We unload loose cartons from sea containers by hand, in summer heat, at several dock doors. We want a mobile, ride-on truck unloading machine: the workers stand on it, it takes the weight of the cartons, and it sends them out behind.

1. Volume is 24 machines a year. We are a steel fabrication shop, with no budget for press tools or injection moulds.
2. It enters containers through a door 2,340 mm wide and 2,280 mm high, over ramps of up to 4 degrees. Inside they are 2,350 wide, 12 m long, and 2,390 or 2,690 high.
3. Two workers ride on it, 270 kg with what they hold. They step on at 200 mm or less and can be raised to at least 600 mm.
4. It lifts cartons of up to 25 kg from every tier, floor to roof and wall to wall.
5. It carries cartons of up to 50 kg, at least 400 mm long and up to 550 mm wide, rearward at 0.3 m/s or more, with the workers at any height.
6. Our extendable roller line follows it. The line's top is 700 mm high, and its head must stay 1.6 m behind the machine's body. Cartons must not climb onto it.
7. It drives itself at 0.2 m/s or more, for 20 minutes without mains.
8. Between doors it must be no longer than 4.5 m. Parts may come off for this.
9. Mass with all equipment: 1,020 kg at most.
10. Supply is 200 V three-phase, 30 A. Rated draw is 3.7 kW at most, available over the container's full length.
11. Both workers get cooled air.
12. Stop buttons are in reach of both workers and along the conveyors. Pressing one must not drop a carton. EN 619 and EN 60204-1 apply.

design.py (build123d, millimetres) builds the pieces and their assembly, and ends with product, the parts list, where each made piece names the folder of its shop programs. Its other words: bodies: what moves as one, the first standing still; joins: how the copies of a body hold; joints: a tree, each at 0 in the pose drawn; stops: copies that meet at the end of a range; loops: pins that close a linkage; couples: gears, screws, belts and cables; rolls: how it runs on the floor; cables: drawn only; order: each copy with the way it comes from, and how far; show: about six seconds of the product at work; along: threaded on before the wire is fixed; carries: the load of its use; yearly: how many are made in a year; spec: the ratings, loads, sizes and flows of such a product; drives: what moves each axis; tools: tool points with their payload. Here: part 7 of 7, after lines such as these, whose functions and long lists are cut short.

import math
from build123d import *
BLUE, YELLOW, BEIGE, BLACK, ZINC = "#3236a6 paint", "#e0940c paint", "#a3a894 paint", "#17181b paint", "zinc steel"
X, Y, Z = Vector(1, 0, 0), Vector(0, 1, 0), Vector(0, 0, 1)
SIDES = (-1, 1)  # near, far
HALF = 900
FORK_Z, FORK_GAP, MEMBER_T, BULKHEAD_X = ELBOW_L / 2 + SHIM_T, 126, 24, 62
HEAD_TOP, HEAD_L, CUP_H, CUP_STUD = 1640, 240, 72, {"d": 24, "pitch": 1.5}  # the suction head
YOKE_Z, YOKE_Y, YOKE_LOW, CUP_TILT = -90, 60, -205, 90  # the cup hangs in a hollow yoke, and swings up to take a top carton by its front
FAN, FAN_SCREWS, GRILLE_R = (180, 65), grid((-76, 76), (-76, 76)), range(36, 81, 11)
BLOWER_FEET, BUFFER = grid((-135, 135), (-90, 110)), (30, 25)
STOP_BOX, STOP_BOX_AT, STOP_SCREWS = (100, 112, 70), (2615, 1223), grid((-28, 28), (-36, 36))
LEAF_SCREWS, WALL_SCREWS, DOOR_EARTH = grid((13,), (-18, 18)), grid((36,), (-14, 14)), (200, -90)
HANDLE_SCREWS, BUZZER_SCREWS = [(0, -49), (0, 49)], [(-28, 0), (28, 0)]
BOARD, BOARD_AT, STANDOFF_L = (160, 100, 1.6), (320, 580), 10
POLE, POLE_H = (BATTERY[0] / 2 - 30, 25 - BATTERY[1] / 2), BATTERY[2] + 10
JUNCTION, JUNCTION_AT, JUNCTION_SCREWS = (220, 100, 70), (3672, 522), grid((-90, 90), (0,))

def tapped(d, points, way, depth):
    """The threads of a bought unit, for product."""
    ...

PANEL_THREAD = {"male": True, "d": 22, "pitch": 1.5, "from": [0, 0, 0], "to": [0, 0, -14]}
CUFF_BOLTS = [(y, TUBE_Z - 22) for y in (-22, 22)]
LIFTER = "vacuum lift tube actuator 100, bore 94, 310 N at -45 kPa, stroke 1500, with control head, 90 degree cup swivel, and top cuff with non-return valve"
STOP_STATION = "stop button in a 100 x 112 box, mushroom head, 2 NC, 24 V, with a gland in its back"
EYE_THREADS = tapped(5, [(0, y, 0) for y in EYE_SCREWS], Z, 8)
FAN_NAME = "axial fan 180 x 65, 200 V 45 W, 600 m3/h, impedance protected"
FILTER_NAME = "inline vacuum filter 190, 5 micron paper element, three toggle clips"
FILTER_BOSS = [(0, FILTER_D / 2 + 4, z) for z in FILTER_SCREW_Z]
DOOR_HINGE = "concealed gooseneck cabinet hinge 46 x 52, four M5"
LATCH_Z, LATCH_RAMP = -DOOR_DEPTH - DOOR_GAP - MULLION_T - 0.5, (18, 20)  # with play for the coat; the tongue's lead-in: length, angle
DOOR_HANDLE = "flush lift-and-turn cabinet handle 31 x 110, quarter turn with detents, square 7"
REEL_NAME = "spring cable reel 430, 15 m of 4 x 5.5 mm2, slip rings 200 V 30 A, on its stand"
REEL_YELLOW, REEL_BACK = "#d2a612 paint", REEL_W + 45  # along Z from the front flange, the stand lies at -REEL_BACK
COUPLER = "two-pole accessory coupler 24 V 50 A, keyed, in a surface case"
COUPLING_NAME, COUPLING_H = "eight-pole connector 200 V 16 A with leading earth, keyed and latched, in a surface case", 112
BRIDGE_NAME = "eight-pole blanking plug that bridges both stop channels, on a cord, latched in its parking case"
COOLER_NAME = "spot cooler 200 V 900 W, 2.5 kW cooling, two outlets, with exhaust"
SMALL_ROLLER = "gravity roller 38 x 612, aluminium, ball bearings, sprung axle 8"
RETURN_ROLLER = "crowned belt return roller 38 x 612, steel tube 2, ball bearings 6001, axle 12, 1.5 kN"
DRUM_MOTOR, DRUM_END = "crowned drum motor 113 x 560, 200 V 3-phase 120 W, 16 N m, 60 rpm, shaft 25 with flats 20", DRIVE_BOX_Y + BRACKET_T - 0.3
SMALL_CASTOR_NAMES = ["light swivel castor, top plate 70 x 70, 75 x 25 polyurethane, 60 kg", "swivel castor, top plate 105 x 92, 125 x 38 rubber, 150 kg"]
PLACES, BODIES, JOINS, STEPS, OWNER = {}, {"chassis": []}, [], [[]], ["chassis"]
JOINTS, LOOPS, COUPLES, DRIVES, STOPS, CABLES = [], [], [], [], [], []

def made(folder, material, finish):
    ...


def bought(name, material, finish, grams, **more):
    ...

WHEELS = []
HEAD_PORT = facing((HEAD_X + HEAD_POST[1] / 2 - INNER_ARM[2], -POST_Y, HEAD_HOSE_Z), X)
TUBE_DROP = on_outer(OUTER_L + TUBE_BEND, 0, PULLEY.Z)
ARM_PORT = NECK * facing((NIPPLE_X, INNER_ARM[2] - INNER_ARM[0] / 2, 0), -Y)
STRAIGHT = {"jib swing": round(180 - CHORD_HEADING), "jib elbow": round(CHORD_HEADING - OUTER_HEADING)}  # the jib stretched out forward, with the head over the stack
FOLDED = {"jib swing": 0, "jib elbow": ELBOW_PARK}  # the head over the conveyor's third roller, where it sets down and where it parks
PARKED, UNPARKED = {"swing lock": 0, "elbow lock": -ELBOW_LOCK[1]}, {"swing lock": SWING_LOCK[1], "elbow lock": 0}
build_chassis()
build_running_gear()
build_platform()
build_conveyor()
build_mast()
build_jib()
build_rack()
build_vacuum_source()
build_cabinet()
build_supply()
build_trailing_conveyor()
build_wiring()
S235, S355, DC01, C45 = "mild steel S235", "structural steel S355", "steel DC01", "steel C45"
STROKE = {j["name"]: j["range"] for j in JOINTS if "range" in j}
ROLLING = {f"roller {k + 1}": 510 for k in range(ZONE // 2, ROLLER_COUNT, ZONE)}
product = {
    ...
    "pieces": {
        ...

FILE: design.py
        "Elbow shim": made("elbow_shim", S235, ZINC),
        "Pulley axle": made("pulley_axle", "stainless steel 304", "stainless steel"),
        "Tube pulley": made("tube_pulley", "PA12", "#2b2d33 plastic"),
        "Guard hoop": made("guard_hoop", S235, "#2b2d33 paint"),
        "Hoop pin": bought("coiled spring pin 6 x 28, ISO 8750", "spring steel", "blackened steel", 4),
        "Hoop bumper": bought("rubber bumper bar 42 x 44 x 150 with two M6 inserts", "rubber", "black rubber", 300, threads=tapped(6, [(0, -40, 0), (0, 40, 0)], X, 12)),
        "Tube cuff": bought(LIFTER, "aluminium", "red plastic", 800, threads=tapped(8, [(BULKHEAD_X + 10, y, z) for y, z in CUFF_BOLTS], X, 14)),
        "Control head": bought(LIFTER, "plastic", "grey plastic", 1000),
        "Cup yoke": bought(LIFTER, "aluminium", "aluminium", 300, threads=[{**CUP_STUD, "male": False, "from": [0, 0, -HEAD_L], "to": [0, 0, 26 - HEAD_L]}]),
        "Valve lever": bought(LIFTER, "plastic", "green plastic", 25),
        "Suction cup": bought("bellows suction cup 150, NBR, on a hollow M24 x 1.5 stud", "rubber NBR", "black rubber", 290, threads=[{**CUP_STUD, "male": True, "from": [0, 0, 0], "to": [0, 0, 24]}]),
        "Rack post": made("rack_post", S235, BLUE),
        "Rack post cap": made("rack_post_cap", S235, BLUE),
        "Rack foot": made("rack_foot", S235, BLUE),
        "Rack rail": made("rack_rail", S235, BLUE),
        "Rack stud": made("rack_stud", S235, BLUE),
        "Rack bar": made("rack_bar", S235, BLUE),
        "Rack end plate": made("rack_end_plate", S235, BLUE),
        "Rack floor": made("rack_floor", S235, BLUE),
        "Lamp pad": made("lamp_pad", S235, BLUE),
        "Work lamp": bought("LED spot lamp 24 V 10 W on a stem, M8 stud", "aluminium", BLACK, 520, threads=[{"male": True, "d": 8, "pitch": 1.25, "from": [0, 0, 0], "to": [0, 0, -9]}]),
        "Stop bracket": made("stop_bracket", S235, BLUE),
        "Bay stop post": made("bay_stop_post", S235, BLUE),
        "Bay stop plate": made("bay_stop_plate", S235, BLUE),
        "Stop box": bought(STOP_STATION, "ABS", "#a9aca6 plastic", 330, threads=tapped(5, [(x, y, 0) for x, y in STOP_SCREWS], Z, 9)),
        "Stop head": bought(STOP_STATION, "plastic", "#e8b416 plastic", 40),
        "Sensor tab": made("sensor_tab", S235, BLUE),
        "Full sensor": bought("retro-reflective photoelectric sensor 24 V, 3 m, PNP", "plastic", "black plastic", 40, threads=EYE_THREADS),
        "Roof sensor": bought("laser distance sensor 24 V, 0.2 to 3 m, class 1, analogue output", "plastic", "black plastic", 40, threads=EYE_THREADS),
        "Reflector": bought("prism reflector 45 x 40", "acrylic", "#c9ccd2 plastic", 20, threads=EYE_THREADS),
        "Short case edge": made("short_case_edge", "aluminium 5052-H32", "aluminium"),
        "Low case edge": made("low_case_edge", "aluminium 5052-H32", "aluminium"),
        "Long case edge": made("long_case_edge", "aluminium 5052-H32", "aluminium"),
        "Upright case edge": made("upright_case_edge", "aluminium 5052-H32", "aluminium"),
        "Case corner": made("case_corner", "aluminium 5052-H32", "aluminium"),
        "Case side": made("case_side", "aluminium 5052-H32", BLACK),
        "Vented case side": made("vented_case_side", "aluminium 5052-H32", BLACK),
        "Case fan": bought(FAN_NAME, "aluminium", BLACK, 1150, threads=tapped(5, [(x, y, 0) for x, y in FAN_SCREWS], Z, 12)),
        "Fan rotor": bought(FAN_NAME, "plastic", "black plastic", 350),
        "Case end": made("case_end", "aluminium 5052-H32", BLACK),
        "Case lid": made("case_lid", "aluminium 5052-H32", BLACK),
        "Case floor": made("case_floor", S235, BLACK),
        "Near plinth side": made("near_plinth_side", S235, BLACK),
        "Far plinth side": made("far_plinth_side", S235, BLACK),
        "Plinth end": made("plinth_end", S235, BLACK),
        "Blower mount": bought("rubber-metal mount 30 x 25, M6 both ends", "rubber NR", "black rubber", 40, threads=[*tapped(6, [(0, 0, 0)], Z, 10), *tapped(6, [(0, 0, BUFFER[1])], -Z, 10)]),
        "Blower": bought("two-stage side channel blower 200 V 3-phase 2.2 kW, -60 kPa, 120 m3/h, with silencers and relief valve", "aluminium", "#8f949a paint", 29000),
        "Filter bracket": made("filter_bracket", S235, BLUE),
        "Filter can": bought(FILTER_NAME, "steel", "#3c55c8 paint", 1900, threads=tapped(8, FILTER_BOSS, -Y, 12)),
        "Filter lid": bought(FILTER_NAME, "steel", "#3c55c8 paint", 900),
        "Filter element": bought(FILTER_NAME, "paper", "#e6dcae plastic", 300),
        "Cabinet shell": made("cabinet_shell", DC01, BEIGE),
        "Cabinet front side": made("cabinet_front_side", DC01, BEIGE),
        "Cabinet rear side": made("cabinet_rear_side", DC01, BEIGE),
        "Mullion": made("mullion", S235, BEIGE),
        "Mullion tab": made("mullion_tab", S235, BEIGE),
        "Left door": made("left_door", DC01, BEIGE),
        "Right door": made("right_door", DC01, BEIGE),
        "Door lip": made("door_lip", DC01, BEIGE),
        "Door hinge": bought(DOOR_HINGE, "zinc", ZINC, 85, threads=tapped(5, [(x, y, 0) for x, y in WALL_SCREWS], Z, 8)),
        "Hinge leaf": bought(DOOR_HINGE, "zinc", ZINC, 35, threads=tapped(5, [(x, y, 0) for x, y in LEAF_SCREWS], Z, 8)),
        "Door handle": bought(DOOR_HANDLE, "zinc", "chrome", 165, threads=tapped(4, [(x, y, 0) for x, y in HANDLE_SCREWS], Z, 5)),
        "Handle spindle": bought(DOOR_HANDLE, "zinc", "chrome", 25, threads=tapped(5, [(0, 0, LATCH_Z - 2.7)], Z, 12)),
        "Latch tongue": made("latch_tongue", S235, ZINC),
        "Buzzer": bought("panel signal buzzer 80 x 80, 24 V, 90 dB", "ABS", "white plastic", 70, threads=tapped(4, [(x, y, 0) for x, y in BUZZER_SCREWS], Z, 6)),
        "Name plate": made("name_plate", "acrylic", "white plastic"),
        "Top cover": made("top_cover", S235, BLACK),
        "Plate stud": made("plate_stud", S235, BEIGE),
        "Earth boss": made("earth_boss", S235, BLUE),
        "Case stud": made("plate_stud", S235, BLACK),
        "Mounting plate": made("mounting_plate", S235, ZINC),
        "Hat rail": bought("top hat rail TH 35-7.5, 930 long, EN 60715", "steel", ZINC, 325),
        "Main breaker": bought("earth-leakage breaker 3-pole 200 V 30 A, 30 mA, rail clip", "plastic", "grey plastic", 430),
        "Branch breaker": bought("circuit breaker 3-pole 200 V 16 A, rail clip", "plastic", "white plastic", 340),
        "Motor contactor": bought("contactor 3-pole 200 V 18 A with overload relay and holding contact, coil 24 V, rail clip", "plastic", "dark grey plastic", 480),
        "Mains relay": bought("three-phase undervoltage and phase failure relay 200 V, 2 NO, rail clip", "plastic", "grey plastic", 140),
        "Safety relay": bought("two-channel stop relay 24 V, 4 NO, with monitored reset, rail clip", "plastic", "yellow plastic", 210),
        "Lamp relay": bought("interface relay 24 V 6 A, coil 640 ohm, rail clip", "plastic", "grey plastic", 60),
        "Drive contactor": bought("DC contactor 24 V 125 A, coil 24 V, rail clip", "plastic", "black plastic", 850),
        "Fuse holder": bought("fuse holder with 14 x 51 cartridge, 48 V DC, to 63 A, rail clip", "plastic", "grey plastic", 130),
        "Earth row": bought("row of 5 earth terminals, 6 mm2, pitch 8.2, rail clip", "PA6", "green plastic", 110),
        "Return row": bought("row of 6 bridged feed-through terminals, 16 mm2, 76 A, pitch 12.2, rail clip", "PA6", "#b9b4a2 plastic", 200),
        "Terminal row": bought("row of 20 feed-through terminals, 2.5 mm2, 24 A, pitch 5.2, rail clip", "PA6", "#b9b4a2 plastic", 160),
        "Charger": bought("battery charger 200 V to 24 V 15 A, 430 W", "aluminium", "aluminium", 1500),
        "Fuse block": bought("four-way fuse block 32 V 100 A with cover, blade fuses 3 x 40 A and 25 A", "plastic", "black plastic", 190),
        "Motor driver": bought("motor driver 24 V, 40 A, 60 A peak, with brake output", "aluminium", "#2c2f35 paint", 950),
        "Mast driver": bought("two-channel actuator driver 24 V, 12 A each, that keeps both in step", "aluminium", "#2c2f35 paint", 950),
        "Roller driver": bought("motor roller driver 24 V, 4 A, 8 A peak, with brake output and speed trimmer", "plastic", "blue plastic", 180),
        "Board pillar": bought("hexagon pillar M3 x 10, male and female", "brass", "brass", 2.2, threads=[{"male": True, "d": 3, "pitch": 0.5, "from": [0, 0, 0], "to": [0, 0, -5]}, *tapped(3, [(0, 0, STANDOFF_L)], -Z, 6)]),
        "Control board": made("control_board", "FR4", "green plastic"),
        "Cable ring": bought("open rubber ring for a hole of 60 in sheet of 1.5 to 2.5, bore 52", "rubber EPDM", "black rubber", 11),
        "Box front": made("box_front", DC01, BLACK),
        "Box back": made("box_back", DC01, BLACK),
        "Box end": made("box_end", DC01, BLACK),
        "Box rear end": made("box_rear_end", DC01, BLACK),
        "Battery isolator": bought("battery isolator 48 V DC 150 A, neck M22 x 1.5, knob takes a padlock", "plastic", "black plastic", 170, threads=[{**PANEL_THREAD, "to": [0, 0, 14]}]),
        "Box retainer": made("box_retainer", S235, BLUE),
        "Battery": bought("sealed lead-acid battery 12 V 55 Ah, M6 terminals", "ABS", "dark grey plastic", 17000, threads=tapped(6, [(s * POLE[0], POLE[1], POLE_H) for s in SIDES], -Z, 10)),
        "Battery fuse": bought("battery terminal fuse 58 V DC 80 A on its holder: bar for an M6 pole, insulated stud, insulating nut and cap", "ceramic", "red plastic", 70),
        "Battery mat": bought("self-adhesive non-slip rubber mat 450 x 136 x 3", "rubber NBR", "black rubber", 260),
        "Battery rail": made("battery_rail", S235, BLUE),
        "Strap pad": bought("self-adhesive insulating rubber strip 440 x 36 x 6, 40 Shore A", "rubber EPDM", "black rubber", 110),
        "Battery strap": made("battery_strap", S235, ZINC),
        "Reel stand": bought(REEL_NAME, "steel", REEL_YELLOW, 9000),
        "Reel drum": bought(REEL_NAME, "steel", REEL_YELLOW, 16000),
        "Reel coil": bought(REEL_NAME, "rubber", "black rubber", 5200),
        "Guide lug": made("guide_lug", S235, BLUE),
        "Guide cheek": made("guide_cheek", S235, BLUE),
        "Guide shelf": made("guide_shelf", S235, BLUE),
        "Guide frame": made("guide_frame", S235, BLUE),
        "Guide pad": made("guide_pad", S235, BLUE),
        "Guide sleeve": made("guide_sleeve", S235, ZINC),
        "Guide roller": made("guide_roller", "acetal (POM)", "#2a56d6 plastic"),
        "Guide washer": made("guide_washer", S235, ZINC),
        "Deck socket": bought(COUPLER, "plastic", "grey plastic", 200),
        "Deck plug": bought(COUPLER, "plastic", "red plastic", 35),
        "Hitch socket": bought(COUPLING_NAME, "plastic", "grey plastic", 150),
        "Hitch plug": bought(COUPLING_NAME, "plastic", "grey plastic", 110),
        "Plug holder": bought(BRIDGE_NAME, "plastic", "grey plastic", 110),
        "Bridging plug": bought(BRIDGE_NAME, "plastic", "grey plastic", 90),
        "Cooler": bought(COOLER_NAME, "steel", "#e3e5e0 paint", 38000),
        "Exhaust collar": bought(COOLER_NAME, "PP", "#2b9be0 plastic", 110),
        "Exhaust duct": bought(COOLER_NAME, "PP", "#e4e8df plastic", 520),
        "Cold elbow": bought(COOLER_NAME, "PP", "#2b9be0 plastic", 190),
        "Trailing rail": made("trailing_rail", S235, BLUE),
        "Far trailing rail": made("far_trailing_rail", S235, BLUE),
        "Small roller": bought(SMALL_ROLLER, "aluminium", "#c4c7cb paint", 270),
        "Small axle": bought(SMALL_ROLLER, "steel", ZINC, 255),
        "Return roller": bought(RETURN_ROLLER, ZINC, ZINC, 1150),
        "Return axle": bought(RETURN_ROLLER, "steel", ZINC, 570),
        "Drum shell": bought(DRUM_MOTOR, "steel", ZINC, 5500),
        "Drum core": bought(DRUM_MOTOR, "steel", "bright steel", 6000, threads=[*tapped(10, [(0, 0, DRUM_END)], -Z, 24), *tapped(10, [(0, 0, -DRUM_END)], Z, 24)]),
        "Flat belt": bought("fabric-ply rubber drive band 80 x 2 x 4400, closed by a lacing pin", "rubber CR", "black rubber", 850),
        "Drive cheek": made("drive_cheek", S235, BLUE),
        "Cheek tab": made("cheek_tab", S235, BLUE),
        "Drum washer": made("drum_washer", S235, BLUE),
        "Drum guard": made("drum_guard", "aluminium 5052-H32", BLUE),
        "Pan tab": made("pan_tab", S235, BLUE),
        "Front pan": made("front_pan", "aluminium 5052-H32", BLUE),
        "Tail pan": made("tail_pan", "aluminium 5052-H32", BLUE),
        "Finger bar": made("finger_bar", "aluminium 6063-T6", "aluminium"),
        "Tie rod": made("tie_rod", "aluminium 6061-T6", "aluminium"),
        "Cheek rod": made("cheek_rod", "aluminium 6061-T6", "aluminium"),
        "Leg pad": made("leg_pad", S235, BLUE),
        "Leg top": made("leg_top", S235, BLUE),
        "Leg gusset": made("leg_gusset", S235, BLUE),
        "Leg channel": made("leg_channel", S235, BLUE),
        "Front leg": made("front_leg", S235, BLUE),
        "Rear leg": made("rear_leg", S235, BLUE),
        "Leg sleeve": made("leg_sleeve", S235, BLUE),
        "Front leg foot": made("front_leg_foot", S235, BLUE),
        "Rear leg foot": made("rear_leg_foot", S235, BLUE),
        "Leg brace": made("leg_brace", S235, BLUE),
        "Front castor plate": bought(SMALL_CASTOR_NAMES[0], ZINC, ZINC, 190),
        "Front castor fork": bought(SMALL_CASTOR_NAMES[0], ZINC, ZINC, 220),
        "Front castor wheel": bought(SMALL_CASTOR_NAMES[0], "polyurethane", "#b8975a plastic", 110),
        "Rear castor plate": bought(SMALL_CASTOR_NAMES[1], ZINC, ZINC, 380),
        "Rear castor fork": bought(SMALL_CASTOR_NAMES[1], ZINC, ZINC, 430),
        "Rear castor wheel": bought(SMALL_CASTOR_NAMES[1], "rubber", "black rubber", 480),
        "Junction bracket": made("junction_bracket", S235, BLUE),
        "Junction box": bought("terminal box 220 x 100 x 70, 200 V 20 A, with two glands", "ABS", "#a5a39c plastic", 480, threads=tapped(5, [(x, y, 0) for x, y in JUNCTION_SCREWS], Z, 9)),
        "Tail stop bracket": made("tail_stop_bracket", S235, BLUE),
        "Stay foot": made("stay_foot", S235, BLUE),
        "Stay": made("stay", S235, "#c4c7cb paint"),
        "Rod clamp": bought("cross clamp 10 to 16, with its two pinch screws", "PA6-GF30", "#5aa6e0 plastic", 35),
        "Guide rod": made("guide_rod", "aluminium 6063-T6", "aluminium"),
        "Rod cap": bought("soft end sleeve for rod 16, 180 long, with two pinch screws", "rubber EPDM", "#b4b8bd rubber", 45),
        "Mains plug": bought("industrial plug 3P+E 200 V 32 A", "PA6", "black plastic", 240),
        "Bolt M10x16": {"bought": "ISO4017 M10x16"},
        "Bolt M10x20": {"bought": "ISO4017 M10x20"},
        "Bolt M10x25": {"bought": "ISO4017 M10x25"},
        "Bolt M10x40": {"bought": "ISO4017 M10x40"},
        "Bolt M16x120": {"bought": "ISO4017 M16x120"},
        "Bolt M6x10": {"bought": "ISO4017 M6x10"},
        "Bolt M6x12": {"bought": "ISO4017 M6x12"},
        "Bolt M6x16": {"bought": "ISO4017 M6x16"},
        "Bolt M6x8": {"bought": "ISO4017 M6x8"},
        "Bolt M8x12": {"bought": "ISO4017 M8x12"},
        "Bolt M8x14": {"bought": "ISO4017 M8x14"},
        "Bolt M8x16": {"bought": "ISO4017 M8x16"},
        "Bolt M8x20": {"bought": "ISO4017 M8x20"},
        "Bolt M8x40": {"bought": "ISO4017 M8x40"},
        "Bolt M8x65": {"bought": "ISO4017 M8x65"},
        "Bolt M8x90": {"bought": "ISO4017 M8x90"},
        "Button screw M5x10": {"bought": "ISO7380 M5x10"},
        "Button screw M5x12": {"bought": "ISO7380 M5x12"},
        "Button screw M5x8": {"bought": "ISO7380 M5x8"},
        "Button screw M6x12": {"bought": "ISO7380 M6x12"},
        "Cap screw M3x6": {"bought": "ISO4762 M3x6"},
        "Cap screw M4x6": {"bought": "ISO4762 M4x6"},
        "Cap screw M5x10": {"bought": "ISO4762 M5x10"},
        "Cap screw M5x50": {"bought": "ISO4762 M5x50"},
        "Cap screw M8x20": {"bought": "ISO4762 M8x20"},
        "Lock nut M16": {"bought": "ISO7040 M16"},
        "Lock nut M6": {"bought": "ISO7040 M6"},
        "Lock nut M8": {"bought": "ISO7040 M8"},
        "Thin nut M12": {"bought": "ISO4035 M12x1.5"},
        "Thin nut M16": {"bought": "ISO4035 M16x1.5"},
        "Thin nut M8": {"bought": "ISO4035 M8"},
        "Washer M10": {"bought": "ISO7089 M10"},
        "Washer M8": {"bought": "ISO7089 M8"},
        "Set screw M6x6": {"bought": "ISO4026 M6x6"},
    },
    "bodies": BODIES,
    "joins": JOINS,
    "joints": JOINTS,
    "loops": LOOPS,
    "couples": COUPLES,
    "drives": DRIVES,
    "stops": STOPS,
    "rolls": {"along": [-1, 0, 0], "wheels": WHEELS},
    "tools": [{"on": "Suction cup-1", "at": [TUBE_DROP.X, TUBE_DROP.Y, HEAD_TOP - HEAD_L - CUP_H], "payload_kg": 25}],
    "carries": [{"on": ["Grating-1", "Grating-2", "Grating-3"], "newtons": 2650}, {"on": [f"Roller tube-{k}" for k in (10, 11, 12)], "newtons": 490}],
    # Supply rails. Red, black, brown and green plastic wires are single cores (3: 1.5 mm2, 4: 2.5 mm2, 6: 5.5 mm2, 7: 6 mm2, 9 and 10: 16 mm2); every other cable holds all the cores
    # of its load, the return among them. The 200 V cables have four cores (10: 1.5 mm2, 12: 2.5 mm2, 16: 5.5 mm2), and each core has a terminal of its own.
    #   200 V 3-phase, 30 A: plug, reel, slip rings, earth-leakage breaker, then in 6 mm2 four branch breakers of 16 A for the blower (2.2 kW, 9.7 A) with its case fan
    #     (45 W, motor contactor 1), the trailing drum (120 W, motor contactor 2, hitch plug, junction box), the cooler (900 W), and the charger (430 W) with the mains relay.
    #   Earth: from the reel's cable to the earth row, and on to the mounting plate and to welded, bare studs on both doors, the deck, the pump case and the trailing conveyor.
    #   24 V: two batteries of 12 V 55 Ah, an 80 A fuse on the plus pole, the lockable isolator, fuses 1 and 3; back through the return row. Minus is not joined to the frame.
    #     The 15 A charger feeds through fuse 2 (20 A) into the isolator's battery stud: locked off, every 24 V load and every coil is dead, and the batteries still charge.
    #     Drive rail: fuse 1 (63 A), drive contactor 1, drive contactor 2, fuse block (40 A for each motor driver, 25 A for the mast driver, wires of 6 mm2).
    #     Fuse 4 (16 A), behind contactor 1, feeds the roller drivers (2.5 mm2) and the two deck sockets (cable of 8, 1.5 mm2).
    #     Control rail: fuse 3 (6 A) and the key switch, for the control board, the stop relay, all contactor coils, the lamps, the buzzer and the sensors.
    # Loads
    #   Travel motors, 400 W, 21 A, 42 A peak, with their brakes and Hall sensors: motor drivers 1 and 2, cables of 14 (6 mm2).
    #   Platform actuator, 650 W, 32 A, 40 A peak, with its brake, overload cut-out, end switches and potentiometer: motor driver 3, cable of 14 (6 mm2).
    #     Load pin, cable of 5: the board stops platform up and sounds the buzzer at 110 per cent of the rated load, which is 7.9 to 8.8 kN at the pin, by the platform's height.
    #   Mast actuators, 2 x 220 W, 2 x 9 A, kept in step by their pulse counts, with their potentiometers: mast driver, two cables of 8 (1.5 mm2).
    #     Travel, platform and mast run one at a time. The board reads both positions, and stops platform up and mast down
    #     where the platform's height less the mast's rise would pass 700, so that the console stays 95 and its handle 65 clear of the nozzle.
    #     Park sensor and elbow lock, in series, cable of 5: unless both report the jib parked behind the deck, that limit is 35, which leaves 2,000 under the pulley.
    #     Roof sensor, cable of 5: platform up stops at 690 under a roof at 2,690, and at 390 under any other or none, which leaves 2,000 in both containers.
    #     Where it reads neither container's roof, travel is blocked while the platform stands above 280, which leaves 2,000 under the door.
    #   Motor rollers, 80 W, 4 A, 8 A peak, with their brakes: roller drivers 1 to 3, set from 0.1 to 0.31 m/s, cables of 5 (0.75 mm2).
    #   Joystick, up and down buttons of platform and mast, and the two full sensors: control board inputs, through the first console cable and the near post's cable.
    #   The second console cable (16 cores, on the terminal row) does not pass the board. It holds the key switch, the stop and reset buttons, the enable button,
    #     which must be held to close drive contactor 2, and the selectors for vacuum and conveyors.
    #   No-volt release (EN 60204-1, 7.5): each motor contactor holds itself, behind the key and the mains relay. Once it has dropped, it closes only when its selector
    #     is turned to start with the stop relay reset. The motor rollers follow motor contactor 2.
    #   Five stop buttons (console, far bay, both rack posts, tail), two channels each: stop relay, which drops both drive contactors and motor contactor 2 until it is reset.
    #     The brakes then close. A running blower runs on, so that a carton does not fall. With the trailing conveyor off, the bridging plug takes the hitch plug's place.
    #   Lamp relay, buzzer, the return of motor contactor 2's coil and the drivers' run and direction inputs: control board outputs.
    "cables": CABLES,
    "order": STEPS[0],
    "show": [
        {"move": FOLDED, "seconds": 0.4},
        {"move": PARKED, "seconds": 0.1},
        {"move": {"roll": 400}, "seconds": 0.7},
        {"move": {"lift": round(0.9 * STROKE["lift"][1]), "mast": round(0.9 * STROKE["mast"][1])}, "seconds": 1},
        {"move": UNPARKED, "seconds": 0.1},
        {"move": {**STRAIGHT, "lift tube": 400}, "seconds": 0.9},
        {"move": {"lift tube": -400, "cup tilt": CUP_TILT}, "seconds": 0.7},
        {"move": {"lift tube": -200, "cup tilt": 0}, "seconds": 0.4},
        {"move": FOLDED, "seconds": 0.9},
        {"move": {"lift tube": 0, **PARKED}, "seconds": 0.3},
        {"move": {"lift": 0, "mast": 0, "trailing drum": 360, **ROLLING}, "seconds": 1.2},
    ],
    "spec": {"grams": 1020000, "size": [None, 2 * HALF, None], "volts": 200, "watts": 3700,
             "flows": [{"of": "air", "bar": 0.6, "in": list((ARM_PORT * Pos(0, 0, 32)).position), "out": list((HEAD_PORT * Pos(0, 0, 32)).position), "bore": 18}]},
}
